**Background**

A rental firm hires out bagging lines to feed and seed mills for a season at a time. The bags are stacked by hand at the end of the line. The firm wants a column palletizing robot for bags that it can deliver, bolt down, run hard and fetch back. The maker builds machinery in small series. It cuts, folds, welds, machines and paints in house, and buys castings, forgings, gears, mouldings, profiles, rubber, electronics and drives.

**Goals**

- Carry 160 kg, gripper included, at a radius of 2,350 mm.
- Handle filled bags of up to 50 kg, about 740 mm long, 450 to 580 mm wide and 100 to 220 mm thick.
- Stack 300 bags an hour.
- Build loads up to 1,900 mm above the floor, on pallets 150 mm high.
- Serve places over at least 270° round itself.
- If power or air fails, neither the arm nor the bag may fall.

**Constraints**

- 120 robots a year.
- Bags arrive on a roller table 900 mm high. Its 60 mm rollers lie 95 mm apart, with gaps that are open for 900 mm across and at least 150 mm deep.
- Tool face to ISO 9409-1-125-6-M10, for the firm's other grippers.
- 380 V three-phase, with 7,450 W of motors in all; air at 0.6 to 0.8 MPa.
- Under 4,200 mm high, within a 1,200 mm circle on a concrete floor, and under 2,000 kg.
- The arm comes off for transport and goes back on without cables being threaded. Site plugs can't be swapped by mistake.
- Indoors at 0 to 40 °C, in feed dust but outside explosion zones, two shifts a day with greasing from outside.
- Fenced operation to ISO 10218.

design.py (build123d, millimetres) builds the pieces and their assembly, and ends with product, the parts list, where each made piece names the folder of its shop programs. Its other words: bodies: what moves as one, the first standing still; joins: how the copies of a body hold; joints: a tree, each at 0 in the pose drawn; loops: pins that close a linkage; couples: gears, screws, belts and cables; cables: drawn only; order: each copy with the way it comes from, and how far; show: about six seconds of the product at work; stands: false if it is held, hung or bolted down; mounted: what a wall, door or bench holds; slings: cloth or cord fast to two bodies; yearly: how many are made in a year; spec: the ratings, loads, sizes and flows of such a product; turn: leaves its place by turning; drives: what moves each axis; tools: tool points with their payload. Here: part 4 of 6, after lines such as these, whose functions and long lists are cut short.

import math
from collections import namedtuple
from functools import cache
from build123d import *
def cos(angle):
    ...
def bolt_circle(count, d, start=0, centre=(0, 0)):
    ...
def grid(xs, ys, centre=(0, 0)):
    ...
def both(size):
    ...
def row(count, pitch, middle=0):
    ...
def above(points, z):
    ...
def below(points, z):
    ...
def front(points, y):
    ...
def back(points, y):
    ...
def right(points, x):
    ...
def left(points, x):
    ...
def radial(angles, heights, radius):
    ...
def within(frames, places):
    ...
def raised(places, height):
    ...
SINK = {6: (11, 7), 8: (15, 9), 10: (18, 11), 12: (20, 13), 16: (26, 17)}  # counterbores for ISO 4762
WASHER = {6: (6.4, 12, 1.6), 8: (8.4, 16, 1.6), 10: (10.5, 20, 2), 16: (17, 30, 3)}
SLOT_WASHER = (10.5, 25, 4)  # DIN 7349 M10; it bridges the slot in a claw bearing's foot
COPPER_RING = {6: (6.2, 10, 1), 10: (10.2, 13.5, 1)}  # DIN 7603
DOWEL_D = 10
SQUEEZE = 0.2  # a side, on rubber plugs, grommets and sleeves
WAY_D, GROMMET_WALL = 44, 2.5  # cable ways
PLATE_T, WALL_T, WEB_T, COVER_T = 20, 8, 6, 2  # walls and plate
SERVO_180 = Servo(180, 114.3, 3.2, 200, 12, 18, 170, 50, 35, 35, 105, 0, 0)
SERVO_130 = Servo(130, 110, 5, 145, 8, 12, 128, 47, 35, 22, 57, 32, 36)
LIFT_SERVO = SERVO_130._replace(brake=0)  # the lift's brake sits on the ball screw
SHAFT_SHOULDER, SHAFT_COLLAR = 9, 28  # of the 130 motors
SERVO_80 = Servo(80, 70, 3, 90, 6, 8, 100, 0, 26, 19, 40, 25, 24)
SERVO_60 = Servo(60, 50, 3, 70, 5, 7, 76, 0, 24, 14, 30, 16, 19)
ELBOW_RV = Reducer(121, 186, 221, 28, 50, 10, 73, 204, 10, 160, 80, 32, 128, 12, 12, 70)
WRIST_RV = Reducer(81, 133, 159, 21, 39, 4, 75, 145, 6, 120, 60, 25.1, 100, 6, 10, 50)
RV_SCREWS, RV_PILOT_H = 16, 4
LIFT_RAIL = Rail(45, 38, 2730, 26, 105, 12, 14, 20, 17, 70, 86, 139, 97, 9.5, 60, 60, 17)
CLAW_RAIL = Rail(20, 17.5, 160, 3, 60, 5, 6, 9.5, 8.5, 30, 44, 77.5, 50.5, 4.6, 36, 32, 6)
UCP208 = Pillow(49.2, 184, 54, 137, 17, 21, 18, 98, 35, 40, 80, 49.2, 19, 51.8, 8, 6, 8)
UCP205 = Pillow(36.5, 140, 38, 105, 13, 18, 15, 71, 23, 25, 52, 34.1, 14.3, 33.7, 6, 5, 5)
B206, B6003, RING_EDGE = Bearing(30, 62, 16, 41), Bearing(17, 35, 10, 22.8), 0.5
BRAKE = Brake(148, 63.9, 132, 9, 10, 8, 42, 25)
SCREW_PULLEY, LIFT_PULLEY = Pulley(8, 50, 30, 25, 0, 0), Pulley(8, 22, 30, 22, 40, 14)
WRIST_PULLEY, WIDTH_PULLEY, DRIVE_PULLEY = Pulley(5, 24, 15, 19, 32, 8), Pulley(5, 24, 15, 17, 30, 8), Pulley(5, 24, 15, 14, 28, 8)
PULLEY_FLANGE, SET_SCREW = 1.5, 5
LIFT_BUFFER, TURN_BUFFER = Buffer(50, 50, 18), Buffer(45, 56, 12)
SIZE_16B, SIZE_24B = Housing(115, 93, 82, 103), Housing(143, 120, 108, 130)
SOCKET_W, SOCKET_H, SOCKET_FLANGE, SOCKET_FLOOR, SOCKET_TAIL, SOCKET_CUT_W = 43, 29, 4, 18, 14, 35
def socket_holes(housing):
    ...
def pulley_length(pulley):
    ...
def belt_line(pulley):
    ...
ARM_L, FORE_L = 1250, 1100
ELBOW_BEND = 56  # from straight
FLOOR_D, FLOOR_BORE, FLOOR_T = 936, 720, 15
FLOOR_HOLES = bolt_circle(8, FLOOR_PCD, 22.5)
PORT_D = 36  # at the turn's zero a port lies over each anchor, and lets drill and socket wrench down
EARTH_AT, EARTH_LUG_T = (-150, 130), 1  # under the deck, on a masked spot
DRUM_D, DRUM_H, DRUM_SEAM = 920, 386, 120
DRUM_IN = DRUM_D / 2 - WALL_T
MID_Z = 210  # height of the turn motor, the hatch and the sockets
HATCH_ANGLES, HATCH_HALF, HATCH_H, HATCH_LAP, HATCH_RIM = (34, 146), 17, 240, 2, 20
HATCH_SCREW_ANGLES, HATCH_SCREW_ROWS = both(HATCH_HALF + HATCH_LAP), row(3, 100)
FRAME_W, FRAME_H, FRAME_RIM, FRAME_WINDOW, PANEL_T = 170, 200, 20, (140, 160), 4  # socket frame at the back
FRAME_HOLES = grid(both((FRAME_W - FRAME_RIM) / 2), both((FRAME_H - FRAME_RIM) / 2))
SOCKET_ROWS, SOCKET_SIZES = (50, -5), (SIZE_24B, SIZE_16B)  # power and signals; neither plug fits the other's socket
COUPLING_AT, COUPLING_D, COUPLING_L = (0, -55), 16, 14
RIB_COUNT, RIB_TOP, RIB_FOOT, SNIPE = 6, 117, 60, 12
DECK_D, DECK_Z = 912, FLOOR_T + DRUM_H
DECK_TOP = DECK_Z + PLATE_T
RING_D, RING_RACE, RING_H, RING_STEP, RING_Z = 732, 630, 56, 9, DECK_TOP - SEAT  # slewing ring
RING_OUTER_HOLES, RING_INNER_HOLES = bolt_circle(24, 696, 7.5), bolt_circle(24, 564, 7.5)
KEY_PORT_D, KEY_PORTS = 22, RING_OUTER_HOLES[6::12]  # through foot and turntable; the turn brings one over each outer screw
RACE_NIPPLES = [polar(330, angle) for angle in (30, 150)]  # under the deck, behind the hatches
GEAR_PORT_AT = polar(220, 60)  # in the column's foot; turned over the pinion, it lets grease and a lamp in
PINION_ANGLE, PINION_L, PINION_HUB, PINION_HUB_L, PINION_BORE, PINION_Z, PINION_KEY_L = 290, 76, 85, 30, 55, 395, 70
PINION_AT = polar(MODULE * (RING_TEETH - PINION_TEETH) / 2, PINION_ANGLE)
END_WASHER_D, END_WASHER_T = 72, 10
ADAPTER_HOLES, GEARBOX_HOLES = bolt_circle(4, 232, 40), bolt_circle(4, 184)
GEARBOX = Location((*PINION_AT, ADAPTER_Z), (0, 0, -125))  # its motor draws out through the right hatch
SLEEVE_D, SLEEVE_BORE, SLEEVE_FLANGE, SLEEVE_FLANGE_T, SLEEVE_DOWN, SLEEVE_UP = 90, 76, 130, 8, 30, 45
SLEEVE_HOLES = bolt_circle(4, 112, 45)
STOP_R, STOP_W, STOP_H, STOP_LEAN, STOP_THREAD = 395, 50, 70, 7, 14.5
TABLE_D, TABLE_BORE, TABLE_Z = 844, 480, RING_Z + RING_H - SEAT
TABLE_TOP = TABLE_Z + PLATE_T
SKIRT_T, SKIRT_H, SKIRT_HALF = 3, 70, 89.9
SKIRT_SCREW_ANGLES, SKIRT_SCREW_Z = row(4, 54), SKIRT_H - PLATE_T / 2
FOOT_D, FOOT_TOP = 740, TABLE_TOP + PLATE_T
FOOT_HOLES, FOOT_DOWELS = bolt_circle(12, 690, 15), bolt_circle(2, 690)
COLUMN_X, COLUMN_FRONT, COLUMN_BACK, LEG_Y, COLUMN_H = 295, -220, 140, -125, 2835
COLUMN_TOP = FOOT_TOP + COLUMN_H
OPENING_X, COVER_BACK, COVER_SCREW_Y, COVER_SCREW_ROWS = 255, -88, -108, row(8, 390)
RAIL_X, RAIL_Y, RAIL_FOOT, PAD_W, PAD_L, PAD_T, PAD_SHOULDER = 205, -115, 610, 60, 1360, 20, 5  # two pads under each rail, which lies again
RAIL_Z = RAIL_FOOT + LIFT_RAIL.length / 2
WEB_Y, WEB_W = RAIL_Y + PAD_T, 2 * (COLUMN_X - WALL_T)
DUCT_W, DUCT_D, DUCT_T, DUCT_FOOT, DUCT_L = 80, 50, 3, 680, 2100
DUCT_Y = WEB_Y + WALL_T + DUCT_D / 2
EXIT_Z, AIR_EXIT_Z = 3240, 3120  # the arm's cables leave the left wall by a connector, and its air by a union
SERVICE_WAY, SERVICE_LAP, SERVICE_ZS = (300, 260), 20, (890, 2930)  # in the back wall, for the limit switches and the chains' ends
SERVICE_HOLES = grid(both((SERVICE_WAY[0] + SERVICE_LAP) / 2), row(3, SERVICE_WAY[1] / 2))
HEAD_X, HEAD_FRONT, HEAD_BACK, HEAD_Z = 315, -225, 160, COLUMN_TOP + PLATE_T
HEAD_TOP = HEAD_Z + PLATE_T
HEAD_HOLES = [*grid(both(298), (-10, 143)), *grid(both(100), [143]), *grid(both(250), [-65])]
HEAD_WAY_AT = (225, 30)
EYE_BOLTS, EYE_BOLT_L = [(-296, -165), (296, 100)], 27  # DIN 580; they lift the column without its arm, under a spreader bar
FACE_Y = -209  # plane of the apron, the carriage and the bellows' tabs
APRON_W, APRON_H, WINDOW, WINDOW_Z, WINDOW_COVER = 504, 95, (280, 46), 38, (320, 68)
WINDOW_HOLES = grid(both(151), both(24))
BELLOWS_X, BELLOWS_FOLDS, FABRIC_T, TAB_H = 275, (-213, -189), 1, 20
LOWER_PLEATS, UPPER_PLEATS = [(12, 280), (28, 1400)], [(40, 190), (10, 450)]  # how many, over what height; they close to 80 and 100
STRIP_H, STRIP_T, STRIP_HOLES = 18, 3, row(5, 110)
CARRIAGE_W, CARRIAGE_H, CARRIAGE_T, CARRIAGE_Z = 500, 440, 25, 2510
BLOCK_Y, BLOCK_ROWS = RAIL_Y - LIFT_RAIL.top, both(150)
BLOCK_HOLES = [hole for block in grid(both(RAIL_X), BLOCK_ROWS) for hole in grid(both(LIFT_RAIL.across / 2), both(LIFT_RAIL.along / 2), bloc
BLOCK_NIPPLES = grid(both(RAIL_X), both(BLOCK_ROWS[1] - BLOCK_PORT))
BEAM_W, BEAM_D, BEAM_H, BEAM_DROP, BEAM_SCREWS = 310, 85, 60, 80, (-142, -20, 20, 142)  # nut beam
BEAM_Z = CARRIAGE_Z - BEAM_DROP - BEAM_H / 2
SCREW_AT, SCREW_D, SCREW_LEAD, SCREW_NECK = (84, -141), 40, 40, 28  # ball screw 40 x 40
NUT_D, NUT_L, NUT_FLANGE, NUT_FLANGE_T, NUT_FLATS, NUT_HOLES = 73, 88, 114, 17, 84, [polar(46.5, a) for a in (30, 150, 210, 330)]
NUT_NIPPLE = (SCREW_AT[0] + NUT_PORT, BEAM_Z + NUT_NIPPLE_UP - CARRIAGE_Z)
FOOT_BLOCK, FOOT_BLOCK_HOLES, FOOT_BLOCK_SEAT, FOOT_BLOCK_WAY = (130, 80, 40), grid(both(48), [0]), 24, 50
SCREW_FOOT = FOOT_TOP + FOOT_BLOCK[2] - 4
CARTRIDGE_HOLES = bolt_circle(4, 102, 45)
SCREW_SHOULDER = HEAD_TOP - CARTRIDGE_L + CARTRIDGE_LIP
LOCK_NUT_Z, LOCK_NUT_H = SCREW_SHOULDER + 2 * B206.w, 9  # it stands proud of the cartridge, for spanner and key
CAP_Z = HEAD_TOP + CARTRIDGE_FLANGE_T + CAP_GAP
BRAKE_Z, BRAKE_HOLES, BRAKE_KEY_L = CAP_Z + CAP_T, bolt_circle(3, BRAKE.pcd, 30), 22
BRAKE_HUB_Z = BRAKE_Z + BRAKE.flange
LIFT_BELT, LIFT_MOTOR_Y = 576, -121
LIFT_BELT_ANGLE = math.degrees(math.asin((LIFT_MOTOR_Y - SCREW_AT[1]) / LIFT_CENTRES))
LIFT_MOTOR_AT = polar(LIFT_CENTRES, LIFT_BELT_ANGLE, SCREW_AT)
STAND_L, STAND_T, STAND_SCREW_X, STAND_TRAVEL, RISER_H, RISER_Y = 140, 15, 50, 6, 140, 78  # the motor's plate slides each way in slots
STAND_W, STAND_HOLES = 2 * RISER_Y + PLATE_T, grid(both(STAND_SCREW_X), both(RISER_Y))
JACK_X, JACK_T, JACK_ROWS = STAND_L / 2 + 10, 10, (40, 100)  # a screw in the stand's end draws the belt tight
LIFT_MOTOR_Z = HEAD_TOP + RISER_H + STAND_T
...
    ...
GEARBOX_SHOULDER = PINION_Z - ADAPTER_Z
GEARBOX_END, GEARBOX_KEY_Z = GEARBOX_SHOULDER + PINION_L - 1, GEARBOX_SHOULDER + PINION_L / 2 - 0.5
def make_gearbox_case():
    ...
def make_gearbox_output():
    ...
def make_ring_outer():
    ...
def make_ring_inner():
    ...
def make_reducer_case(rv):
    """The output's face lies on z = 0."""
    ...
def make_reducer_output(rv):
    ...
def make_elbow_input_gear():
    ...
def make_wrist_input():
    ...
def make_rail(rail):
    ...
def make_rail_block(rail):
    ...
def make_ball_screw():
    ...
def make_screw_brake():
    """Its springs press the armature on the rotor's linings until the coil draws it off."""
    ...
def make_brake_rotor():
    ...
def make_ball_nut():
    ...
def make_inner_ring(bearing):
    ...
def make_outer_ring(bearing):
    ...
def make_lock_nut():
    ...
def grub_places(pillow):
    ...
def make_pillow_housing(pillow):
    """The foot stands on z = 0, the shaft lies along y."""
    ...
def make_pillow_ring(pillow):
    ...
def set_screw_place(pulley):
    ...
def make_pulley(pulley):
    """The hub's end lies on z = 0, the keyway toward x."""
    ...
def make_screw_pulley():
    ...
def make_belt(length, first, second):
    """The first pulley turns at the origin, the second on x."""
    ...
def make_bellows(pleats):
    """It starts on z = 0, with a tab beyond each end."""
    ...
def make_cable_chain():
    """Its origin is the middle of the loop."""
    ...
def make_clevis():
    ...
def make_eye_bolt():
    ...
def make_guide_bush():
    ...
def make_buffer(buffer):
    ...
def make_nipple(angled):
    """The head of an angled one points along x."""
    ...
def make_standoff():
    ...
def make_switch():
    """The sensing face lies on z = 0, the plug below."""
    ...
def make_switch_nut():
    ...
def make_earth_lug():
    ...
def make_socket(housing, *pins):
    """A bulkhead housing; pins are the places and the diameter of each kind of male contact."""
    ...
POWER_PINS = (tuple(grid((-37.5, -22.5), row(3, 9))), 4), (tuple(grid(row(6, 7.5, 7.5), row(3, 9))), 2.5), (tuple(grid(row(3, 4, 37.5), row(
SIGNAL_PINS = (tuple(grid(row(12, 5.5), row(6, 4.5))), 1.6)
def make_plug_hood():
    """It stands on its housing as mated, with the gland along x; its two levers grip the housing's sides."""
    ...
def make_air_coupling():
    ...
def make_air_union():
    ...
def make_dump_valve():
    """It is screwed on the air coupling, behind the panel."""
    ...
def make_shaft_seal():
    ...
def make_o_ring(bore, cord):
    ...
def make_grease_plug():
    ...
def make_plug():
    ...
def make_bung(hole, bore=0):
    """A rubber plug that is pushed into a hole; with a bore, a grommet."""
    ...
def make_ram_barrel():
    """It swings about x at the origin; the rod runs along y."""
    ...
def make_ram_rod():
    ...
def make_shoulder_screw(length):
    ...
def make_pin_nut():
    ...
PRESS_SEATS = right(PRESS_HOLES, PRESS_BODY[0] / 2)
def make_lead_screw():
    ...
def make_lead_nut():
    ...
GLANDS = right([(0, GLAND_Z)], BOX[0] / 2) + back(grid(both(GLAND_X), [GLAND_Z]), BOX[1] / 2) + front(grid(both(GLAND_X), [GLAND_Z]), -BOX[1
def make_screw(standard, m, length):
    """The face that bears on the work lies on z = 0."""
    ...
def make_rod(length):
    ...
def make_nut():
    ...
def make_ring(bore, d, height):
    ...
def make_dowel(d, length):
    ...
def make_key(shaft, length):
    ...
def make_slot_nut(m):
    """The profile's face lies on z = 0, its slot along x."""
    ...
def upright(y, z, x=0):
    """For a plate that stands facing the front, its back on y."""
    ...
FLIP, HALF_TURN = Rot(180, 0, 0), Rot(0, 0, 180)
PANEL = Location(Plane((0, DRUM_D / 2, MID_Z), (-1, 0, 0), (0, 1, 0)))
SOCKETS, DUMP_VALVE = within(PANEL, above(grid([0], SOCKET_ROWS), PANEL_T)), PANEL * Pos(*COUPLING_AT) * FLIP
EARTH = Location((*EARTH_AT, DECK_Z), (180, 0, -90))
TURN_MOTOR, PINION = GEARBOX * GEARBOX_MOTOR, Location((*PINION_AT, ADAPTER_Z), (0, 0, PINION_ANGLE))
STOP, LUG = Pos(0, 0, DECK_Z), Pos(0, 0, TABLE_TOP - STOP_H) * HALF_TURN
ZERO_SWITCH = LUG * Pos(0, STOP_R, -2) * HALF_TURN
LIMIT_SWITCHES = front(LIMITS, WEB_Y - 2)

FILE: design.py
COLUMN_SOCKET = Location(Plane((-COLUMN_X, DUCT_Y, EXIT_Z), (0, 0, -1), (-1, 0, 0)))
RAILS = [Location(Plane((x, RAIL_Y, RAIL_Z), (0, 0, 1), (0, -1, 0))) for x in both(RAIL_X)]
CARRIAGE = Location((0, FACE_Y, CARRIAGE_Z), (-90, 0, 0))
STRIPS = [upright(FACE_Y - FABRIC_T, z) for z in (FOOT_TOP + APRON_H - TAB_H / 2, HEAD_Z + TAB_H / 2, *row(2, CARRIAGE_H - TAB_H, CARRIAGE_Z))]
COVERS = [Location((0, 0, FOOT_TOP + COLUMN_H / 2), (0, turn, 0)) for turn in (0, 180)]
SCREW = Pos(*SCREW_AT, 0)
LIFT_MOTOR = Pos(*LIFT_MOTOR_AT, LIFT_MOTOR_Z)
SPINDLE, LIFT_SHAFT = (place * Rot(0, 0, LIFT_BELT_ANGLE) for place in (SCREW, LIFT_MOTOR))
LIFT_PULLEYS = [SPINDLE * Pos(0, 0, LIFT_PULLEY_Z), LIFT_SHAFT * Pos(0, 0, -SHAFT_SHOULDER) * FLIP]
SCREW_BRAKE = SCREW * Pos(0, 0, BRAKE_Z)
MONITOR = Pos(*MONITOR_AT, LIFT_PULLEY_Z + pulley_length(SCREW_PULLEY) + MONITOR_GAP) * FLIP
JACK = Location(Plane.YZ.offset(LIFT_MOTOR_AT[0] + JACK_X)) * Pos(LIFT_MOTOR_AT[1], HEAD_TOP)
GUARD = Pos(*GUARD_AT, GUARD_Z)
WHEEL = Location((WHEEL_X, WHEEL_Y, WHEEL_Z), (0, 90, 0))
WHEEL_PILLOWS = [Location((x, WHEEL_Y, HEAD_TOP + PILLOW_PAD_H), (0, 0, turn)) for x, turn in zip(PILLOW_XS, (-90, 90))]
WEIGHT = Pos(WHEEL_X, CHAIN_BACK, WEIGHT_Z)
TIES, ANCHOR_RODS = grid(CHAIN_XS, [CHAIN_BACK]), grid(CHAIN_XS, [CHAIN_FRONT])
TIE_TOP, ANCHOR_TOP = WEIGHT_Z - ROD_TAIL + TIE_L, BEAM_Z - ROD_TAIL + ANCHOR_L
ARM = Location((0, ARM_Y, ARM_Z), (0, 0, -90))
ARM_TOP = ARM * Location((0, 0, ARM_ROOT_H - WALL_T / cos(ARM_SLOPE)), (0, ARM_SLOPE, 0))
ARM_SOCKET = ARM * upright(-ARM_W / 2, ARM_INLET[1], ARM_INLET[0]) * HALF_TURN
AIR_UNIONS = [*left([(DUCT_Y, AIR_EXIT_Z)], -COLUMN_X), *left([(ARM_Y - ARM_AIR_INLET[0], ARM_Z + ARM_AIR_INLET[1])], -ARM_W / 2)]
NOSE = Pos(0, -ARM_L, ARM_Z)
ELBOW_REDUCER, LID, ELBOW_MOTOR = Pos(0, -ARM_L, ELBOW_Z), NOSE * Pos(0, 0, NOSE_H - LID_T), NOSE * Pos(0, 0, NOSE_H)
DRAW_RING = ELBOW_MOTOR * Pos(0, 0, -SERVO_130.reach - GEAR_FLOOR) * FLIP
FORE_TURN = Rot(0, 0, -90 - ELBOW_BEND)
FORE = Pos(0, -ARM_L, FORE_Z) * FORE_TURN
POSTS = [ARM * Pos(*ARM_POST, 80), *[FORE * Location((x, 0, FORE_H - WALL_T), (0, 0, turn)) for x, turn in zip(FORE_POSTS, (180, 0))]]
WRIST, WRIST_REDUCER = FORE * Pos(FORE_L, 0, 0), FORE * Pos(FORE_L, 0, -WRIST_DROP)
WRIST_MOTOR_BASE = FORE * Pos(WRIST_MOTOR_X, 0, WRIST_MOTOR_Z)
WRIST_MOTOR = WRIST_MOTOR_BASE * Rot(0, 0, 90)
WRIST_PULLEYS = [FORE * Pos(x, 0, WRIST_PULLEY_Z + pulley_length(WRIST_PULLEY)) * Rot(0, 0, turn) * FLIP for x, turn in ((FORE_L, 0), (WRIST_MOTOR_X, 90))]
GRIP = WRIST_REDUCER * Pos(0, 0, -TOOL_T)
SIDES = [GRIP, GRIP * HALF_TURN]
CLAW_RAILS = within(SIDES, [Location((x, CLAW_RAIL_Y, CROSS_Z), (180, 0, 90)) for x in both(CROSS_X)])
CLAWS = within(SIDES, [Pos(0, CLAW_Y, CLAW_Z)])
CLAW_PILLOWS = within(SIDES, [Pos(x, CLAW_Y, SLIDE_Z) * Rot(0, 0, turn) * FLIP for x, turn in zip(both(CLAW_PILLOW_X), (90, -90))])
RAMS = within(SIDES, [Pos(RAM_X, RAM_PIVOT_Y, RAM_Z)])
PIN_SHOULDERS = right([(0, 0)], -LUG_PIN_L / 2) + right([(RAM_L, 0)], -LEVER_PIN_L / 2)
PRESSES = within(SIDES, [Pos(PRESS_X, 0, 0)])
LEAD = GRIP * upright(0, LEAD_Z) * Rot(0, 0, -90)
SHIELD = GRIP * upright(WIDTH_MOTOR_Y - WALL_T, LEAD_Z)
WIDTH_MOTOR = GRIP * Location(Plane((WIDTH_MOTOR_X, WIDTH_MOTOR_Y, LEAD_Z), (-1, 0, 0), (0, 1, 0)))
WIDTH_PULLEYS = [GRIP * upright(WIDTH_PULLEY_Y, LEAD_Z, x) * Rot(0, 0, turn) for x, turn in ((0, -90), (WIDTH_MOTOR_X, 180))]
VALVES, JUNCTION, SENSOR = GRIP * Pos(VALVE_X, 0, 0), GRIP * Pos(BOX_X, 0, 0), GRIP * Pos(*SENSOR_AT, -35) * FLIP
LEAD_BEARINGS = raised([LEAD, LEAD * FLIP], LONG_Y - PLATE_T / 2)
CLAW_RAIL_SEATS = within(CLAW_RAILS, above(grid(row(CLAW_RAIL.count, CLAW_RAIL.pitch), [0]), 0))
RAIL_STOP_SEATS = within(CLAW_RAILS, above(grid(both((CLAW_RAIL.length + RAIL_STOP[0]) / 2), [0]), 0))
SUPPORT_SEATS = within(SIDES, below([(x, LONG_Y) for x, _ in SUPPORT_HOLES], LONG_Z))
MOUNT_SEATS = within(WIDTH_MOTOR, below(MOUNT_HOLES, 0))
TOP_SEATS = within(GRIP, above(GRIP_HOLES, -GRIP_T))
CROSS_SEATS = within(GRIP, [place * Rot(0, 0, 90) for place in above(CROSSINGS, LONG_Z)])

# Pieces that come in several copies
AT = {
    "Base rib": [Rot(0, 0, k * 360 / RIB_COUNT) * upright(WALL_T / 2, FLOOR_T, DRUM_IN - 0.05) for k in range(RIB_COUNT)],
    "Hatch": [Location((0, 0, MID_Z), (0, 0, angle)) for angle in HATCH_ANGLES],
    "Turn buffer": within(STOP, STOP_SEATS),
    "Port plug": above(FLOOR_HOLES, TABLE_TOP) + above([GEAR_PORT_AT], FOOT_TOP),
    "Key plug": above(KEY_PORTS, FOOT_TOP),

    "Grease nipple": below(RACE_NIPPLES, DECK_Z) + front([(NUT_NIPPLE[0], CARRIAGE_Z + NUT_NIPPLE[1])], FACE_Y),
    "Block nipple": [upright(FACE_Y, CARRIAGE_Z + z, x) * Rot(0, 0, math.copysign(90, -z)) for x, z in BLOCK_NIPPLES],
    "Proximity switch": [ZERO_SWITCH, *LIMIT_SWITCHES, MONITOR],
    "Switch nut": [*below([(0, -STOP_R)], DECK_Z), *back(LIMITS, WEB_Y + WALL_T), GRIP * Pos(*SENSOR_AT),
                   *below([MONITOR_AT], GUARD_Z + GUARD_H), *above([MONITOR_AT], GUARD_Z + GUARD_H + COVER_T)],
    "Grommet": [Pos(*HEAD_WAY_AT, HEAD_TOP), ARM_TOP * Pos(along_slope(ARM_OUTLET[0]), ARM_OUTLET[1], WALL_T)],
    "Hand cover": [ARM * upright(-ARM_W / 2, z, s) for s, z in HAND_WAYS],
    "Air union": AIR_UNIONS,
    "Service cover": back(grid([0], SERVICE_ZS), COLUMN_BACK),
    "Skirt": [Location((0, 0, TABLE_TOP - SKIRT_H), (0, 0, turn)) for turn in (0, 180)],
    "Dowel": above(FOOT_DOWELS, TABLE_Z) + back([(x, z + CARRIAGE_Z) for x, z in FLANGE_DOWELS], ARM_Y),
    "Rail pad": within(RAILS, above(grid(both(LIFT_RAIL.length / 4), [0]), -PAD_T)),
    "Cable duct": above(grid(both(RAIL_X), [DUCT_Y]), DUCT_FOOT),
    "Buffer seat": above([BUFFER_AT], LOW_SEAT_Z - PLATE_T) + above([BUFFER_AT], HIGH_SEAT_Z),
    "Buffer gusset": [Location(Plane((BUFFER_AT[0] + x - side * WALL_T / 2, WEB_Y, z), (0, -1, 0), (side, 0, 0)))
                      for side, z in ((1, LOW_SEAT_Z - PLATE_T), (-1, HIGH_SEAT_Z + PLATE_T)) for x in GUSSET_XS],
    "Lift buffer": above([BUFFER_AT], LOW_SEAT_Z) + below([BUFFER_AT], HIGH_SEAT_Z),
    "Side cover": COVERS,
    "Clamp strip": STRIPS,
    "Eye bolt": above(EYE_BOLTS, HEAD_TOP),
    "Lift rail": RAILS,
    "Lift block": within(RAILS, [Pos(CARRIAGE_Z + z - RAIL_Z, 0, 0) for z in BLOCK_ROWS]),
    "Screw bearing outer": above([SCREW_AT], SCREW_SHOULDER) + above([SCREW_AT], SCREW_SHOULDER + B206.w),
    "Motor riser": above(grid([0], both(RISER_Y), LIFT_MOTOR_AT), HEAD_TOP),
    "Pillow pad": raised(WHEEL_PILLOWS, -PILLOW_PAD_H),
    "Wheel pillow block": WHEEL_PILLOWS,
    "Pillow washer": within(WHEEL_PILLOWS, above(grid(both(UCP208.bolts / 2), [0]), UCP208.foot)),
    "Weight slab": [WEIGHT * Pos(0, 0, WEIGHT_END_T + k * SLAB_T) for k in range(SLAB_COUNT)],
    "Weight end plate": [WEIGHT, WEIGHT * Pos(0, 0, WEIGHT_TOP - WEIGHT_Z - WEIGHT_END_T)],
    "Guide bush": below(GUIDES, WEIGHT_Z) + above(GUIDES, WEIGHT_TOP),
    "Guide rod": above(GUIDES, GUIDE_FOOT),
    "Tie rod": above(TIES, TIE_TOP),
    "Anchor rod": above(ANCHOR_RODS, ANCHOR_TOP),
    "Lower nut": below(TIES, WEIGHT_Z) + below(ANCHOR_RODS, BEAM_Z),
    "Upper nut": above(TIES, WEIGHT_TOP) + above(ANCHOR_RODS, BEAM_Z + BEAM_H),
    "Chain clevis": above(TIES, TIE_TOP - CLEVIS_GRIP) + above(ANCHOR_RODS, ANCHOR_TOP - CLEVIS_GRIP),
    "Jam nut": below(TIES, TIE_TOP - CLEVIS_GRIP) + below(ANCHOR_RODS, ANCHOR_TOP - CLEVIS_GRIP),
    "Motor key": [shaft * key_place(SERVO_130.shaft, -SERVO_130.key_at) for shaft in (LIFT_SHAFT, ELBOW_MOTOR)],
    "Pulley washer": [place * Pos(0, 0, pulley_length(pulley)) for place, pulley in zip(LIFT_PULLEYS, (SCREW_PULLEY, LIFT_PULLEY))],
    "Stand washer": within(LIFT_MOTOR, above(STAND_HOLES, 0)),
    "Grease ring": within(LID, above(GREASE_HOLES, LID_T - GREASE_SEAT[1])),
    "Grease plug": within(LID, above(GREASE_HOLES, LID_T - GREASE_SEAT[1] + COPPER_RING[10][2])),
    "Cable post": POSTS,
    "Post cap": within(POSTS, right([(0, POST_H)], POST_ARM)),
    "Post eye": within(POSTS, right([(0, EYE_Z)], POST_ARM - EYE_L)),
    "Forearm side": [FORE * upright(y, WALL_T) for y in (FORE_W / 2, -FORE_IN)],
    "Spacer": within(WRIST_MOTOR_BASE, above(WRIST_PLATE_HOLES, WALL_T - WRIST_MOTOR_Z)),
    "Wrist washer": within(WRIST_MOTOR_BASE, above(WRIST_PLATE_HOLES, 0)),
    "Wrist pin": raised([WRIST * WRIST_PIN_SEAT, GRIP * TOOL_PIN_SEAT], -WRIST_PIN_L / 2),
    "Wrist pulley": WRIST_PULLEYS,
    "Wrist key": [base * key_place(SERVO_80.shaft, -SERVO_80.key_at) for base in (FORE * Pos(FORE_L, 0, WRIST_MOTOR_Z), WRIST_MOTOR)],
    "Long beam": within(GRIP, above(grid([0], both(LONG_Y)), LONG_Z + PROFILE_H / 2)),
    "Cross beam": [GRIP * Location((x, 0, CROSS_Z + PROFILE_H / 2), (0, 0, 90)) for x in both(CROSS_X)],
    "Frame washer": within(GRIP, above(GRIP_HOLES, 0) + above(CROSSINGS, -GRIP_T)),
    "Slot nut M8": TOP_SEATS + CROSS_SEATS,
    "Slot nut M6": SUPPORT_SEATS + MOUNT_SEATS + RAIL_STOP_SEATS,
    "Slot nut M5": CLAW_RAIL_SEATS,
    "Claw rail": CLAW_RAILS,
    "Rail stop": RAIL_STOP_SEATS,
    "Claw block": within(SIDES, [Location((x, CLAW_Y, CROSS_Z), (180, 0, 90)) for x in both(CROSS_X)]),
    "Claw slide": raised(SIDES, SLIDE_Z),
    "Claw pillow block": CLAW_PILLOWS,
    "Claw pillow washer": within(CLAW_PILLOWS, above(grid(both(UCP205.bolts / 2), [0]), UCP205.foot)),
    "Claw shaft": within(CLAWS, right([(0, 0)], 0)),
    "Tine": within(CLAWS, above(grid(TINE_XS, [0]), 0)),
    "Claw lever": within(SIDES, [Location(Plane.YZ.offset(RAM_X - LEVER_T / 2)) * Location((CLAW_Y, CLAW_Z), -CLAW_OPEN / 2)]),
    "Lever bush": within(RAMS, right([(RAM_L, 0)], -LEVER_T / 2)),
    "Cylinder lug": within(SIDES, [Pos(RAM_X, LUG_Y, SLIDE_TOP)]),
    "Claw cylinder": RAMS,
    "Lug pin": within(RAMS, PIN_SHOULDERS[:1]),
    "Lever pin": within(RAMS, PIN_SHOULDERS[1:]),
    "Pin washer": within(within(RAMS, PIN_SHOULDERS), below([(0, 0)], 0)),
    "Pin nut": within(within(RAMS, PIN_SHOULDERS), below([(0, 0)], -WASHER[10][2])),
    "Screw support": within(SIDES, [upright(LONG_Y + PLATE_T / 2, LEAD_Z)]),
    "Lead bearing outer": LEAD_BEARINGS,
    "Lead nut": within(SIDES, [Pos(0, LEAD_NUT_Y, SLIDE_TOP)]),
    "Width key": [LEAD * key_place(B6003.bore, SERVO_60.key_at - WIDTH_MOTOR_Y), WIDTH_MOTOR * key_place(SERVO_60.shaft, -SERVO_60.key_at)],
    "Guard spacer": within(SHIELD, above(SHIELD_HOLES, 0)),
    "Press cylinder": PRESSES,
    "Press pad": raised(PRESSES, PRESS_END_Z - PRESS_PAD_T),
    "Pad facing": raised(PRESSES, PRESS_END_Z - PRESS_PAD_T - FACING_T),
    "Press washer": within(PRESSES, raised(PRESS_SEATS, PROFILE_W)),
    "Gland": within(JUNCTION, GLANDS),
}
for moving, fixed in (("Screw bearing inner", "Screw bearing outer"), ("Lead bearing inner", "Lead bearing outer"), ("Wheel pillow ring", "Wheel pillow block"),
                      ("Claw pillow ring", "Claw pillow block"), ("Claw cylinder rod", "Claw cylinder"), ("Press rods", "Press cylinder")):
    AT[moving] = AT[fixed]


def socket_screws(*sockets):
    return [place for socket, housing in sockets for place in within(socket, above(socket_holes(housing), SOCKET_FLANGE))]


def motor_screws(motor, servo):
    return within(motor, above(bolt_circle(4, servo.pcd, 45), servo.flange))


CAP, BUTTON, SUNK, GRUB = "ISO4762", "ISO7380", "ISO10642", "ISO4026"
# Every screw, nut and rod is tightened to torque with medium-strength threadlocker, except the earth screw and those of covers.
SCREWS = {  # standard, thread, length, places
    "Earth screw": (CAP, 6, 10, raised([EARTH], EARTH_LUG_T)),
    "Hatch screw": (BUTTON, 6, 10, within(AT["Hatch"], radial(HATCH_SCREW_ANGLES, HATCH_SCREW_ROWS, DRUM_D / 2 + COVER_T))),
    "Panel screw": (BUTTON, 6, 16, within(PANEL, above(FRAME_HOLES, PANEL_T))),
    "Socket screw": (CAP, 4, 10, socket_screws(*zip(SOCKETS, SOCKET_SIZES))),
    "Line socket screw": (CAP, 4, 10, socket_screws((COLUMN_SOCKET, SIZE_24B), (ARM_SOCKET, SIZE_24B))),
    "Sleeve screw": (CAP, 6, 20, above(SLEEVE_HOLES, DECK_TOP + SLEEVE_FLANGE_T)),
    "Turn motor screw": (CAP, 12, 35, motor_screws(TURN_MOTOR, SERVO_180)),
    "Gearbox screw": (CAP, 12, 30, within(GEARBOX, above(GEARBOX_HOLES, PLATE_T - SINK[12][1]))),
    "Gearbox flange screw": (CAP, 16, 40, within(GEARBOX, below(ADAPTER_HOLES, 0))),
    "Pinion screw": (SUNK, 12, 35, above([PINION_AT], PINION_Z + PINION_L + END_WASHER_T)),
    "Ring screw": (CAP, 16, 50, above(RING_OUTER_HOLES, RING_Z + RING_H - RING_STEP - SINK[16][1])),
    "Turntable screw": (CAP, 16, 45, above(RING_INNER_HOLES, TABLE_TOP)),
    "Skirt screw": (BUTTON, 6, 12, within(AT["Skirt"], radial(SKIRT_SCREW_ANGLES, [SKIRT_SCREW_Z], TABLE_D / 2 + SKIRT_T))),
    "Foot screw": (CAP, 16, 40, above(FOOT_HOLES, FOOT_TOP)),
    "Rail screw": (CAP, 12, 35, within(RAILS, above(grid(row(LIFT_RAIL.count, LIFT_RAIL.pitch), [0]), LIFT_RAIL.h - LIFT_RAIL.sink))),
    "Foot block screw": (CAP, 12, 45, within(SCREW, above(FOOT_BLOCK_HOLES, FOOT_TOP + FOOT_BLOCK[2] - SINK[12][1]))),
    "Ball nut screw": (CAP, 10, 35, within(SCREW, below(NUT_HOLES, BEAM_Z - NUT_FLANGE_T))),
    "Block screw": (CAP, 12, 25, within(CARRIAGE, below(BLOCK_HOLES, SINK[12][1]))),
    "Beam screw": (CAP, 12, 30, within(CARRIAGE, below(grid(BEAM_SCREWS, [BEAM_DROP]), SINK[12][1]))),
    "Head screw": (CAP, 12, 35, above(HEAD_HOLES, HEAD_TOP)),
    "Guide screw": (CAP, 10, 40, above(GUIDES, HEAD_TOP)),
    "Cartridge screw": (CAP, 8, 30, within(SCREW_BRAKE, above(CARTRIDGE_HOLES, -SINK[8][1]))),
    "Brake screw": (CAP, 6, 75, within(SCREW_BRAKE, above(BRAKE_HOLES, BRAKE.length))),
    "Pulley screw": (CAP, 6, 20, raised(AT["Pulley washer"], PULLEY_WASHER_T)),
    "Riser screw": (CAP, 8, 30, within(Pos(*LIFT_MOTOR_AT), below(STAND_HOLES, HEAD_Z + SINK[8][1]))),
    "Stand screw": (CAP, 10, 35, raised(AT["Stand washer"], WASHER[10][2])),
    "Jack plate screw": (CAP, 8, 25, within(JACK, above(JACK_HOLES, JACK_T))),
    "Lift jack screw": (CAP, 6, 30, within(JACK, above([JACK_AT], JACK_T))),
    "Lift motor screw": (CAP, 8, 25, motor_screws(LIFT_MOTOR, SERVO_130)),
    "Guard screw": (BUTTON, 6, 10, within(GUARD, [place for side in (front, back) for place in side(grid([GUARD_SCREW_X], GUARD_SCREW_ROWS), (STAND_W / 2 + COVER_T) * (1 if side is back else -1))])),
    "Wheel pillow screw": (CAP, 16, 80, raised(AT["Pillow washer"], WASHER[16][2])),
    "Wheel grub screw": (GRUB, UCP208.grub, UCP208.grub_l, within(WHEEL_PILLOWS, grub_places(UCP208))),
    "Apron screw": (BUTTON, 5, 10, front([(x, z + FOOT_TOP + WINDOW_Z) for x, z in WINDOW_HOLES], FACE_Y - COVER_T)),
    "Strip screw": (BUTTON, 5, 12, within(STRIPS, above(grid(STRIP_HOLES, [0]), STRIP_T))),
    "Cover screw": (BUTTON, 6, 10, within(COVERS, right(grid([COVER_SCREW_Y], COVER_SCREW_ROWS), COLUMN_X + COVER_T))),
    "Service screw": (BUTTON, 6, 10, within(AT["Service cover"], above(SERVICE_HOLES, COVER_T))),
    "Chain screw": (BUTTON, 6, 10, left(grid(both(CARRIER_EAR), [0], (CARRIER_Y, CARRIER_FIXED_Z)), CARRIER_X + LINK_H / 2 - LINK_T)
                    + right(grid(both(CARRIER_EAR), [0], (CARRIER_Y, CARRIER_MOVING_Z)), CARRIER_X - 2 * LOOP_R - LINK_H / 2 + LINK_T)),
    "Bracket screw": (CAP, 6, 16, left([(y, z + CARRIER_MOVING_Z) for y, z in BRACKET_HOLES], -ARM_W / 2 - BRACKET_T)),
    "Arm screw": (CAP, 16, 40, front([(x, z + CARRIAGE_Z) for x, z in FLANGE_HOLES], ARM_Y)),
    "Hand cover screw": (BUTTON, 5, 8, within(AT["Hand cover"], above(HAND_HOLES, COVER_T))),
    "Elbow case screw": (CAP, ELBOW_RV.screw, 40, within(ELBOW_REDUCER, below(bolt_circle(RV_SCREWS, ELBOW_RV.pcd), ELBOW_RV.flange_low))),
    "Lid screw": (CAP, 8, 25, within(LID, above(LID_HOLES, LID_T - SINK[8][1]))),
    "Elbow motor screw": (CAP, 8, 25, motor_screws(ELBOW_MOTOR, SERVO_130)),
    "Draw screw": (CAP, 6, 30, raised([DRAW_RING], COPPER_RING[6][2])),
    "Elbow output screw": (CAP, ELBOW_RV.out_screw, 45, within(FORE, below(bolt_circle(ELBOW_RV.out_count, ELBOW_RV.out_pcd, 15), BOSS_Z))),
    "Belly screw": (BUTTON, 5, 10, within(FORE, below(BELLY_HOLES, -COVER_T))),
    "Wrist case screw": (CAP, WRIST_RV.screw, 30, within(WRIST_REDUCER, below(bolt_circle(RV_SCREWS, WRIST_RV.pcd), WRIST_RV.flange_low))),
    "Wrist motor screw": (CAP, 6, 16, motor_screws(WRIST_MOTOR, SERVO_80)),
    "Wrist plate screw": (CAP, 6, 20, raised(AT["Wrist washer"], WASHER[6][2])),
    "Wrist jack screw": (CAP, 6, JACK_SCREW_L, within(WRIST_MOTOR_BASE, right([(0, -WALL_T / 2)], WRIST_PLATE[0] / 2 + JACK_SCREW_L))),
    "Hood screw": (BUTTON, 5, 10, within(FORE, above([(HOOD_X + x, y) for x, y in HOOD_HOLES] + [(TIP_LID_X + x, y) for x, y in TIP_HOLES], FORE_H + COVER_T))),
    "Tool flange screw": (CAP, WRIST_RV.out_screw, 25, within(GRIP, below(bolt_circle(WRIST_RV.out_count, WRIST_RV.out_pcd, 15), SINK[10][1]))),
    "Gripper screw": (CAP, 10, 30, within(GRIP, below(TOOL_HOLES, -GRIP_T))),
    "Frame screw": (CAP, 8, 25, raised(TOP_SEATS, GRIP_T + WASHER[8][2])),
    "Crossing screw": (CAP, 8, 70, raised(CROSS_SEATS, PROFILE_H + WASHER[8][2])),
    "Claw rail screw": (CAP, 5, 16, raised(CLAW_RAIL_SEATS, CLAW_RAIL.h - CLAW_RAIL.sink)),
    "Rail stop screw": (CAP, 6, 25, raised(RAIL_STOP_SEATS, RAIL_STOP[2] - SINK[6][1])),
    "Slide screw": (CAP, 5, 20, within(SIDES, below(SLIDE_HOLES, SLIDE_Z))),
    "Claw pillow screw": (CAP, 10, 35, raised(AT["Claw pillow washer"], SLOT_WASHER[2])),
    "Claw grub screw": (GRUB, UCP205.grub, UCP205.grub_l, within(CLAW_PILLOWS, grub_places(UCP205))),
    "Lug screw": (SUNK, 8, 30, within(AT["Cylinder lug"], below(LUG_HOLES, -GRIP_T))),
    "Support screw": (CAP, 6, 70, raised(SUPPORT_SEATS, SUPPORT_DROP - 12)),
    "Lead nut screw": (CAP, 6, 70, within(AT["Lead nut"], above(LEAD_NUT_HOLES, LEAD_NUT[2]))),
    "Width motor screw": (CAP, 5, 16, motor_screws(WIDTH_MOTOR, SERVO_60)),
    "Width plate screw": (CAP, 6, 16, raised(MOUNT_SEATS, WALL_T)),
    "Width guard screw": (CAP, 6, 45, raised(AT["Guard spacer"], SPACER_H + COVER_T)),
    "Press screw": (CAP, 8, 45, raised(AT["Press washer"], WASHER[8][2])),
    "Pad screw": (SUNK, 5, 16, within(AT["Press pad"], below(PRESS_PAD_HOLES, 0))),
    "Valve screw": (CAP, 5, 25, within(VALVES, above(VALVE_HOLES, 12))),
    "Box screw": (CAP, 5, 12, within(JUNCTION, above(BOX_HOLES, BOX_WALL))),
    "Board screw": (CAP, 3, 8, within(JUNCTION, above(BOARD_HOLES, BOARD_Z + BOARD_T))),
    "Box lid screw": (CAP, 4, 12, within(JUNCTION, above(BOX_POSTS, BOX[2] + BOX_LID_T))),
    "Pulley set screw": (GRUB, SET_SCREW, SET_SCREW, [place * set_screw_place(pulley) for place, pulley in zip(
        WRIST_PULLEYS + WIDTH_PULLEYS, (WRIST_PULLEY, WRIST_PULLEY, WIDTH_PULLEY, DRIVE_PULLEY))]),
}
AT.update({name: screw[3] for name, screw in SCREWS.items()})


def screw(name):
    return make_screw(*SCREWS[name][:3])


if __name__ == "__main__":
    assembly = Compound(children=[
        Pos(0, 0, FOOT_TOP + APRON_H) * make_bellows(LOWER_PLEATS),  # Lower bellows-1
        Pos(0, 0, CARRIAGE_Z + CARRIAGE_H / 2) * make_bellows(UPPER_PLEATS),  # Upper bellows-1
        Pos(CARRIER_X - LOOP_R, CARRIER_Y, LOOP_Z) * make_cable_chain(),  # Cable chain-1
        Pos() * make_floor_ring(),  # Floor ring-1
        Pos(0, 0, FLOOR_T) * make_drum(),  # Drum-1
        *[at * make_hatch() for at in AT["Hatch"]],  # Hatch
        *[at * make_base_rib() for at in AT["Base rib"]],  # Base rib
        PANEL * Pos(0, 0, -PLATE_T) * make_socket_frame(),  # Socket frame-1
        PANEL * make_socket_panel(),  # Socket panel-1
        SOCKETS[0] * make_socket(SIZE_24B, *POWER_PINS),  # Socket-1
        SOCKETS[1] * make_socket(SIZE_16B, SIGNAL_PINS),  # Signal socket-1
        PANEL * Pos(*COUPLING_AT, PANEL_T) * make_air_coupling(),  # Air coupling-1
        DUMP_VALVE * make_dump_valve(),  # Dump valve-1
        Pos(0, 0, DECK_Z) * make_deck(),  # Deck-1
        EARTH * make_earth_lug(),  # Earth lug-1
        Pos(0, 0, DECK_TOP) * make_cable_sleeve(),  # Cable sleeve-1
        STOP * make_turn_stop(),  # Turn stop-1
        LUG * make_turn_lug(),  # Turn lug-1
        *[at * make_buffer(TURN_BUFFER) for at in AT["Turn buffer"]],  # Turn buffer

        *[at * make_switch() for at in AT["Proximity switch"]],  # Proximity switch
        *[at * make_switch_nut() for at in AT["Switch nut"]],  # Switch nut
        GEARBOX * make_gearbox_flange(),  # Gearbox flange-1
        GEARBOX * make_gearbox_case(),  # Gearbox case-1
        PINION * make_gearbox_output(),  # Gearbox output-1
        TURN_MOTOR * make_servo_stator(SERVO_180),  # Turn stator-1
        TURN_MOTOR * make_servo_rotor(SERVO_180),  # Turn rotor-1
        TURN_MOTOR * make_servo_brake(SERVO_180),  # Turn brake-1
        TURN_MOTOR * make_servo_encoder(SERVO_180),  # Turn encoder-1
        PINION * Pos(0, 0, GEARBOX_SHOULDER) * make_pinion(),  # Pinion-1
        PINION * key_place(PINION_BORE, GEARBOX_KEY_Z) * make_key(PINION_BORE, PINION_KEY_L),  # Pinion key-1
        Pos(*PINION_AT, PINION_Z + PINION_L) * make_end_washer(),  # End washer-1
        Pos(0, 0, RING_Z) * make_ring_outer(),  # Slewing ring outer-1
        Pos(0, 0, RING_Z) * make_ring_inner(),  # Slewing ring inner-1
        Pos(0, 0, TABLE_Z) * make_turntable(),  # Turntable-1
        *[at * make_bung(PORT_D) for at in AT["Port plug"]],  # Port plug
        *[at * make_bung(KEY_PORT_D) for at in AT["Key plug"]],  # Key plug
        *[at * make_nipple(False) for at in AT["Grease nipple"]],  # Grease nipple
        *[at * make_skirt() for at in AT["Skirt"]],  # Skirt
        *[at * make_dowel(DOWEL_D, 2 * PLATE_T) for at in AT["Dowel"]],  # Dowel
        Pos(0, 0, TABLE_TOP) * make_column_foot(),  # Column foot-1
        Pos(0, 0, FOOT_TOP) * make_column_shell(),  # Column shell-1
        COLUMN_SOCKET * make_socket(SIZE_24B),  # Column socket-1
        COLUMN_SOCKET * make_plug_hood(),  # Column hood-1
        *[at * make_service_cover() for at in AT["Service cover"]],  # Service cover
        *[at * make_bung(WAY_D, WAY_D - 2 * GROMMET_WALL) for at in AT["Grommet"]],  # Grommet
        upright(WEB_Y + WALL_T, FOOT_TOP) * make_column_web(),  # Column web-1
        *[at * make_rail_pad() for at in AT["Rail pad"]],  # Rail pad
        *[at * make_cable_duct() for at in AT["Cable duct"]],  # Cable duct
        *[at * make_buffer_seat() for at in AT["Buffer seat"]],  # Buffer seat
        *[at * make_buffer_gusset() for at in AT["Buffer gusset"]],  # Buffer gusset
        *[at * make_buffer(LIFT_BUFFER) for at in AT["Lift buffer"]],  # Lift buffer
        Location(Plane.YZ.offset(-COLUMN_X - PLATE_T)) * Pos(CARRIER_Y, CARRIER_FIXED_Z, 0) * make_carrier_pad(),  # Carrier pad-1
        Pos(0, 0, COLUMN_TOP) * make_top_frame(),  # Top frame-1
        upright(FACE_Y + WALL_T, FOOT_TOP) * make_apron(),  # Apron-1
        upright(FACE_Y, FOOT_TOP + WINDOW_Z) * make_apron_cover(),  # Apron cover-1
        *[at * make_side_cover() for at in AT["Side cover"]],  # Side cover
        *[at * make_clamp_strip() for at in AT["Clamp strip"]],  # Clamp strip
        Pos(0, 0, HEAD_Z) * make_head_plate(),  # Head plate-1
        *[at * make_eye_bolt() for at in AT["Eye bolt"]],  # Eye bolt
        *[at * make_rail(LIFT_RAIL) for at in AT["Lift rail"]],  # Lift rail
        *[at * make_rail_block(LIFT_RAIL) for at in AT["Lift block"]],  # Lift block
        SCREW * Pos(0, 0, FOOT_TOP) * make_foot_block(),  # Foot block-1
        SCREW * Pos(0, 0, SCREW_FOOT - B206.w) * make_outer_ring(B206),  # Foot bearing outer-1
        SCREW * Pos(0, 0, SCREW_FOOT - B206.w) * make_inner_ring(B206),  # Foot bearing inner-1
        SPINDLE * make_ball_screw(),  # Ball screw-1
        SCREW * Pos(0, 0, BEAM_Z) * make_ball_nut(),  # Ball nut-1
        SCREW * Pos(0, 0, HEAD_TOP) * make_screw_cartridge(),  # Screw cartridge-1
        *[at * make_outer_ring(B206) for at in AT["Screw bearing outer"]],  # Screw bearing outer
        *[at * make_inner_ring(B206) for at in AT["Screw bearing inner"]],  # Screw bearing inner
        SCREW * Pos(0, 0, LOCK_NUT_Z) * make_lock_nut(),  # Lock nut-1
        SCREW * Pos(0, 0, CAP_Z) * make_bearing_cap(),  # Bearing cap-1
        SCREW_BRAKE * make_screw_brake(),  # Screw brake-1
        SPINDLE * Pos(0, 0, BRAKE_Z) * make_brake_rotor(),  # Brake rotor-1
        SPINDLE * key_place(SCREW_PULLEY.bore, BRAKE_KEY_Z) * make_key(SCREW_PULLEY.bore, BRAKE_KEY_L),  # Brake key-1
        SCREW * Pos(0, 0, BRAKE_HUB_Z + BRAKE.hub_l) * make_hub_spacer(),  # Hub spacer-1
        SPINDLE * key_place(SCREW_PULLEY.bore, SCREW_KEY_Z) * make_key(SCREW_PULLEY.bore, SERVO_130.key_l),  # Screw key-1
        LIFT_PULLEYS[0] * make_screw_pulley(),  # Screw pulley-1
        LIFT_PULLEYS[1] * make_pulley(LIFT_PULLEY),  # Lift pulley-1
        *[at * make_pulley_washer() for at in AT["Pulley washer"]],  # Pulley washer
        LIFT_PULLEYS[0] * Pos(0, 0, belt_line(SCREW_PULLEY)) * make_belt(LIFT_BELT, SCREW_PULLEY, LIFT_PULLEY),  # Lift belt-1
        *[at * make_motor_riser() for at in AT["Motor riser"]],  # Motor riser
        JACK * make_jack_plate(),  # Jack plate-1
        LIFT_MOTOR * Pos(0, 0, -STAND_T) * make_lift_motor_plate(),  # Lift motor plate-1
        *[at * make_ring(*WASHER[10]) for at in AT["Stand washer"]],  # Stand washer
        LIFT_MOTOR * make_servo_stator(LIFT_SERVO),  # Lift stator-1
        LIFT_SHAFT * make_servo_rotor(LIFT_SERVO),  # Lift rotor-1
        LIFT_MOTOR * make_servo_encoder(LIFT_SERVO),  # Lift encoder-1
        *[at * make_key(SERVO_130.shaft, SERVO_130.key_l) for at in AT["Motor key"]],  # Motor key
        GUARD * make_belt_guard(),  # Belt guard-1
        *[at * make_pillow_pad() for at in AT["Pillow pad"]],  # Pillow pad
        *[at * make_pillow_housing(UCP208) for at in AT["Wheel pillow block"]],  # Wheel pillow block
        *[at * make_pillow_ring(UCP208) for at in AT["Wheel pillow ring"]],  # Wheel pillow ring
        *[at * make_ring(*WASHER[16]) for at in AT["Pillow washer"]],  # Pillow washer
        WHEEL * make_chain_wheel(),  # Chain wheel-1
        WHEEL * make_wheel_axle(),  # Wheel axle-1
        *[at * make_weight_slab() for at in AT["Weight slab"]],  # Weight slab
        *[at * make_weight_end() for at in AT["Weight end plate"]],  # Weight end plate
        *[at * make_guide_bush() for at in AT["Guide bush"]],  # Guide bush
        *[at * make_guide_rod() for at in AT["Guide rod"]],  # Guide rod
        *[at * make_rod(TIE_L) for at in AT["Tie rod"]],  # Tie rod
        *[at * make_rod(ANCHOR_L) for at in AT["Anchor rod"]],  # Anchor rod
        *[at * make_nut() for at in AT["Lower nut"]],  # Lower nut
        *[at * make_nut() for at in AT["Upper nut"]],  # Upper nut
        *[at * make_clevis() for at in AT["Chain clevis"]],  # Chain clevis
        *[at * make_nut() for at in AT["Jam nut"]],  # Jam nut
        CARRIAGE * make_carriage(),  # Carriage-1
        *[at * make_nipple(True) for at in AT["Block nipple"]],  # Block nipple
        Pos(0, BLOCK_Y, BEAM_Z) * make_nut_beam(),  # Nut beam-1
        Pos(0, 0, CARRIER_MOVING_Z) * make_carrier_bracket(),  # Carrier bracket-1
        upright(FACE_Y, CARRIAGE_Z) * make_arm_flange(),  # Arm flange-1
        ARM * upright(ARM_W / 2, 0) * make_arm_right_side(),  # Arm right side-1
        ARM * upright(-ARM_IN, 0) * make_arm_left_side(),  # Arm left side-1
        *[at * make_hand_cover() for at in AT["Hand cover"]],  # Hand cover
        ARM_SOCKET * make_socket(SIZE_24B),  # Arm socket-1
        ARM_SOCKET * make_plug_hood(),  # Arm hood-1
        *[at * make_air_union() for at in AT["Air union"]],  # Air union
        ARM * Pos(STOP_BAR_S, 0, WALL_T) * make_stop_bar(),  # Stop bar-1
        ARM_TOP * make_arm_top(),  # Arm top-1
        ARM * make_arm_bottom(),  # Arm bottom-1
        upright(ARM_Y - ARM_RIB_S, ARM_Z + WALL_T + ARM_RIB_H / 2) * make_arm_rib(),  # Arm rib-1
        NOSE * make_elbow_housing(),  # Elbow housing-1
        LID * make_elbow_lid(),  # Elbow lid-1
        LID * Pos(0, 0, -LID_SPIGOT_H / 2) * make_o_ring(O_RING_BORE, O_RING_CORD),  # Lid O-ring-1
        ELBOW_REDUCER * Pos(0, 0, ELBOW_RV.flange_top + CASE_GROOVE_AT) * make_o_ring(ELBOW_RV.body, CASE_RING_CORD),  # Case O-ring-1
        *[at * make_ring(*COPPER_RING[10]) for at in AT["Grease ring"]],  # Grease ring
        *[at * make_grease_plug() for at in AT["Grease plug"]],  # Grease plug
        DRAW_RING * make_ring(*COPPER_RING[6]),  # Draw ring-1
        LID * Pos(0, 0, -LID_SPIGOT_H) * make_shaft_seal(),  # Shaft seal-1
        ELBOW_REDUCER * make_reducer_case(ELBOW_RV),  # Elbow reducer case-1
        ELBOW_REDUCER * FORE_TURN * make_reducer_output(ELBOW_RV),  # Elbow reducer output-1
        ELBOW_MOTOR * Pos(0, 0, -SHAFT_SHOULDER) * make_elbow_input_gear(),  # Elbow input gear-1
        ELBOW_MOTOR * make_servo_stator(SERVO_130),  # Elbow stator-1
        ELBOW_MOTOR * make_servo_rotor(SERVO_130),  # Elbow rotor-1
        ELBOW_MOTOR * make_servo_brake(SERVO_130),  # Elbow brake-1
        ELBOW_MOTOR * make_servo_encoder(SERVO_130),  # Elbow encoder-1
        *[at * make_cable_post() for at in AT["Cable post"]],  # Cable post
        *[at * make_post_eye() for at in AT["Post eye"]],  # Post eye
        *[at * make_bung(POST_D - 2 * POST_T) for at in AT["Post cap"]],  # Post cap
        FORE * make_forearm_bottom(),  # Forearm bottom-1
        FORE * Pos(0, 0, FORE_H - WALL_T) * make_forearm_top(),  # Forearm top-1
        *[at * make_forearm_side() for at in AT["Forearm side"]],  # Forearm side
        FORE * Location(Plane.YZ.offset(FORE_END - WEB_T)) * Pos(0, WALL_T, 0) * make_forearm_end(),  # Forearm end-1
        FORE * Pos(0, 0, WALL_T) * make_forearm_barrel(),  # Forearm barrel-1
        FORE * Pos(0, 0, BOSS_Z) * make_forearm_boss(),  # Forearm boss-1
        FORE * Pos(0, 0, -COVER_T) * make_belly_cover(),  # Belly cover-1
        FORE * Pos(TIP_LID_X, 0, FORE_H) * make_tip_lid(),  # Tip lid-1
        FORE * Pos(HOOD_X, 0, FORE_H) * make_wrist_hood(),  # Wrist hood-1
        FORE * Pos(ELBOW_BUFFER_X, 0, WALL_T) * make_stop_pin(),  # Stop pin-1
        FORE * Pos(ELBOW_BUFFER_X, 0, FORE_H) * make_ring(ELBOW_BUFFER_BORE, ELBOW_BUFFER_D, ELBOW_BUFFER_H),  # Elbow buffer-1
        WRIST * make_wrist_housing(),  # Wrist housing-1
        *[at * make_dowel(WRIST_PIN_D, WRIST_PIN_L) for at in AT["Wrist pin"]],  # Wrist pin
        WRIST * WRIST_PIN_SEAT * make_ring(WRIST_PIN_D - 2 * SQUEEZE, WRIST_BUFFER_D, WRIST_BUFFER_H),  # Wrist buffer-1
        WRIST * radial([90], [PLUG_Z], WRIST_D / 2)[0] * make_plug(),  # Plug-1
        WRIST_REDUCER * make_reducer_case(WRIST_RV),  # Wrist reducer case-1
        WRIST_REDUCER * make_reducer_output(WRIST_RV),  # Wrist reducer output-1
        WRIST_REDUCER * make_wrist_input(),  # Wrist input-1
        WRIST_MOTOR * make_servo_stator(SERVO_80),  # Wrist stator-1
        WRIST_MOTOR * make_servo_rotor(SERVO_80),  # Wrist rotor-1
        WRIST_MOTOR * make_servo_encoder(SERVO_80),  # Wrist encoder-1
        WRIST_MOTOR_BASE * Pos(0, 0, -WALL_T) * make_wrist_motor_plate(),  # Wrist motor plate-1
        *[at * make_standoff() for at in AT["Spacer"]],  # Spacer
        *[at * make_ring(*WASHER[6]) for at in AT["Wrist washer"]],  # Wrist washer
        FORE * Pos(JACK_BLOCK_X, 0, WALL_T) * make_jack_block(),  # Jack block-1
        *[at * make_pulley(WRIST_PULLEY) for at in AT["Wrist pulley"]],  # Wrist pulley
        *[at * make_key(SERVO_80.shaft, SERVO_80.key_l) for at in AT["Wrist key"]],  # Wrist key
        WRIST_PULLEYS[0] * Pos(0, 0, belt_line(WRIST_PULLEY)) * HALF_TURN * make_belt(WRIST_BELT, WRIST_PULLEY, WRIST_PULLEY),  # Wrist belt-1
        GRIP * make_tool_flange(),  # Tool flange-1
        GRIP * Pos(*TOOL_DOWEL, -10) * make_dowel(DOWEL_D, 20),  # Tool dowel-1
        GRIP * Pos(0, 0, -GRIP_PILOT_H) * make_centring_ring(),  # Centring ring-1
        GRIP * Pos(0, 0, -GRIP_T) * make_gripper_plate(),  # Gripper plate-1
        *[at * make_long_beam() for at in AT["Long beam"]],  # Long beam
        *[at * make_cross_beam() for at in AT["Cross beam"]],  # Cross beam
        *[at * make_ring(*WASHER[8]) for at in AT["Frame washer"]],  # Frame washer
        *[at * make_slot_nut(8) for at in AT["Slot nut M8"]],  # Slot nut M8
        *[at * make_slot_nut(6) for at in AT["Slot nut M6"]],  # Slot nut M6
        *[at * make_slot_nut(5) for at in AT["Slot nut M5"]],  # Slot nut M5
        *[at * make_rail(CLAW_RAIL) for at in AT["Claw rail"]],  # Claw rail
        *[at * make_rail_stop() for at in AT["Rail stop"]],  # Rail stop
        *[at * make_rail_block(CLAW_RAIL) for at in AT["Claw block"]],  # Claw block
        *[at * make_claw_slide() for at in AT["Claw slide"]],  # Claw slide
        *[at * make_pillow_housing(UCP205) for at in AT["Claw pillow block"]],  # Claw pillow block
        *[at * make_pillow_ring(UCP205) for at in AT["Claw pillow ring"]],  # Claw pillow ring
        *[at * make_ring(*SLOT_WASHER) for at in AT["Claw pillow washer"]],  # Claw pillow washer
        *[at * make_claw_shaft() for at in AT["Claw shaft"]],  # Claw shaft
        *[at * make_tine() for at in AT["Tine"]],  # Tine
        *[at * make_claw_lever() for at in AT["Claw lever"]],  # Claw lever
        *[at * make_ring(PIN_D + 0.04, LEVER_BUSH_D, LEVER_T) for at in AT["Lever bush"]],  # Lever bush
        *[at * make_cylinder_lug() for at in AT["Cylinder lug"]],  # Cylinder lug
        *[at * make_ram_barrel() for at in AT["Claw cylinder"]],  # Claw cylinder
        *[at * make_ram_rod() for at in AT["Claw cylinder rod"]],  # Claw cylinder rod
        *[at * make_shoulder_screw(LUG_PIN_L) for at in AT["Lug pin"]],  # Lug pin
        *[at * make_shoulder_screw(LEVER_PIN_L) for at in AT["Lever pin"]],  # Lever pin
        *[at * make_ring(*WASHER[10]) for at in AT["Pin washer"]],  # Pin washer
        *[at * make_pin_nut() for at in AT["Pin nut"]],  # Pin nut
        *[at * make_screw_support() for at in AT["Screw support"]],  # Screw support
        *[at * make_outer_ring(B6003) for at in AT["Lead bearing outer"]],  # Lead bearing outer
        *[at * make_inner_ring(B6003) for at in AT["Lead bearing inner"]],  # Lead bearing inner
        LEAD * make_lead_screw(),  # Lead screw-1
        *[at * make_lead_nut() for at in AT["Lead nut"]],  # Lead nut
        WIDTH_MOTOR * Pos(0, 0, -WALL_T) * make_width_motor_plate(),  # Width motor plate-1
        WIDTH_MOTOR * make_servo_stator(SERVO_60),  # Width stator-1
        WIDTH_MOTOR * make_servo_rotor(SERVO_60),  # Width rotor-1
        WIDTH_MOTOR * make_servo_encoder(SERVO_60),  # Width encoder-1
        *[at * make_key(SERVO_60.shaft, SERVO_60.key_l) for at in AT["Width key"]],  # Width key
        WIDTH_PULLEYS[0] * make_pulley(WIDTH_PULLEY),  # Lead pulley-1
        WIDTH_PULLEYS[1] * make_pulley(DRIVE_PULLEY),  # Width pulley-1
        WIDTH_PULLEYS[0] * Location((0, 0, belt_line(WIDTH_PULLEY)), (0, 0, 90)) * make_belt(WIDTH_BELT, WIDTH_PULLEY, DRIVE_PULLEY),  # Width belt-1
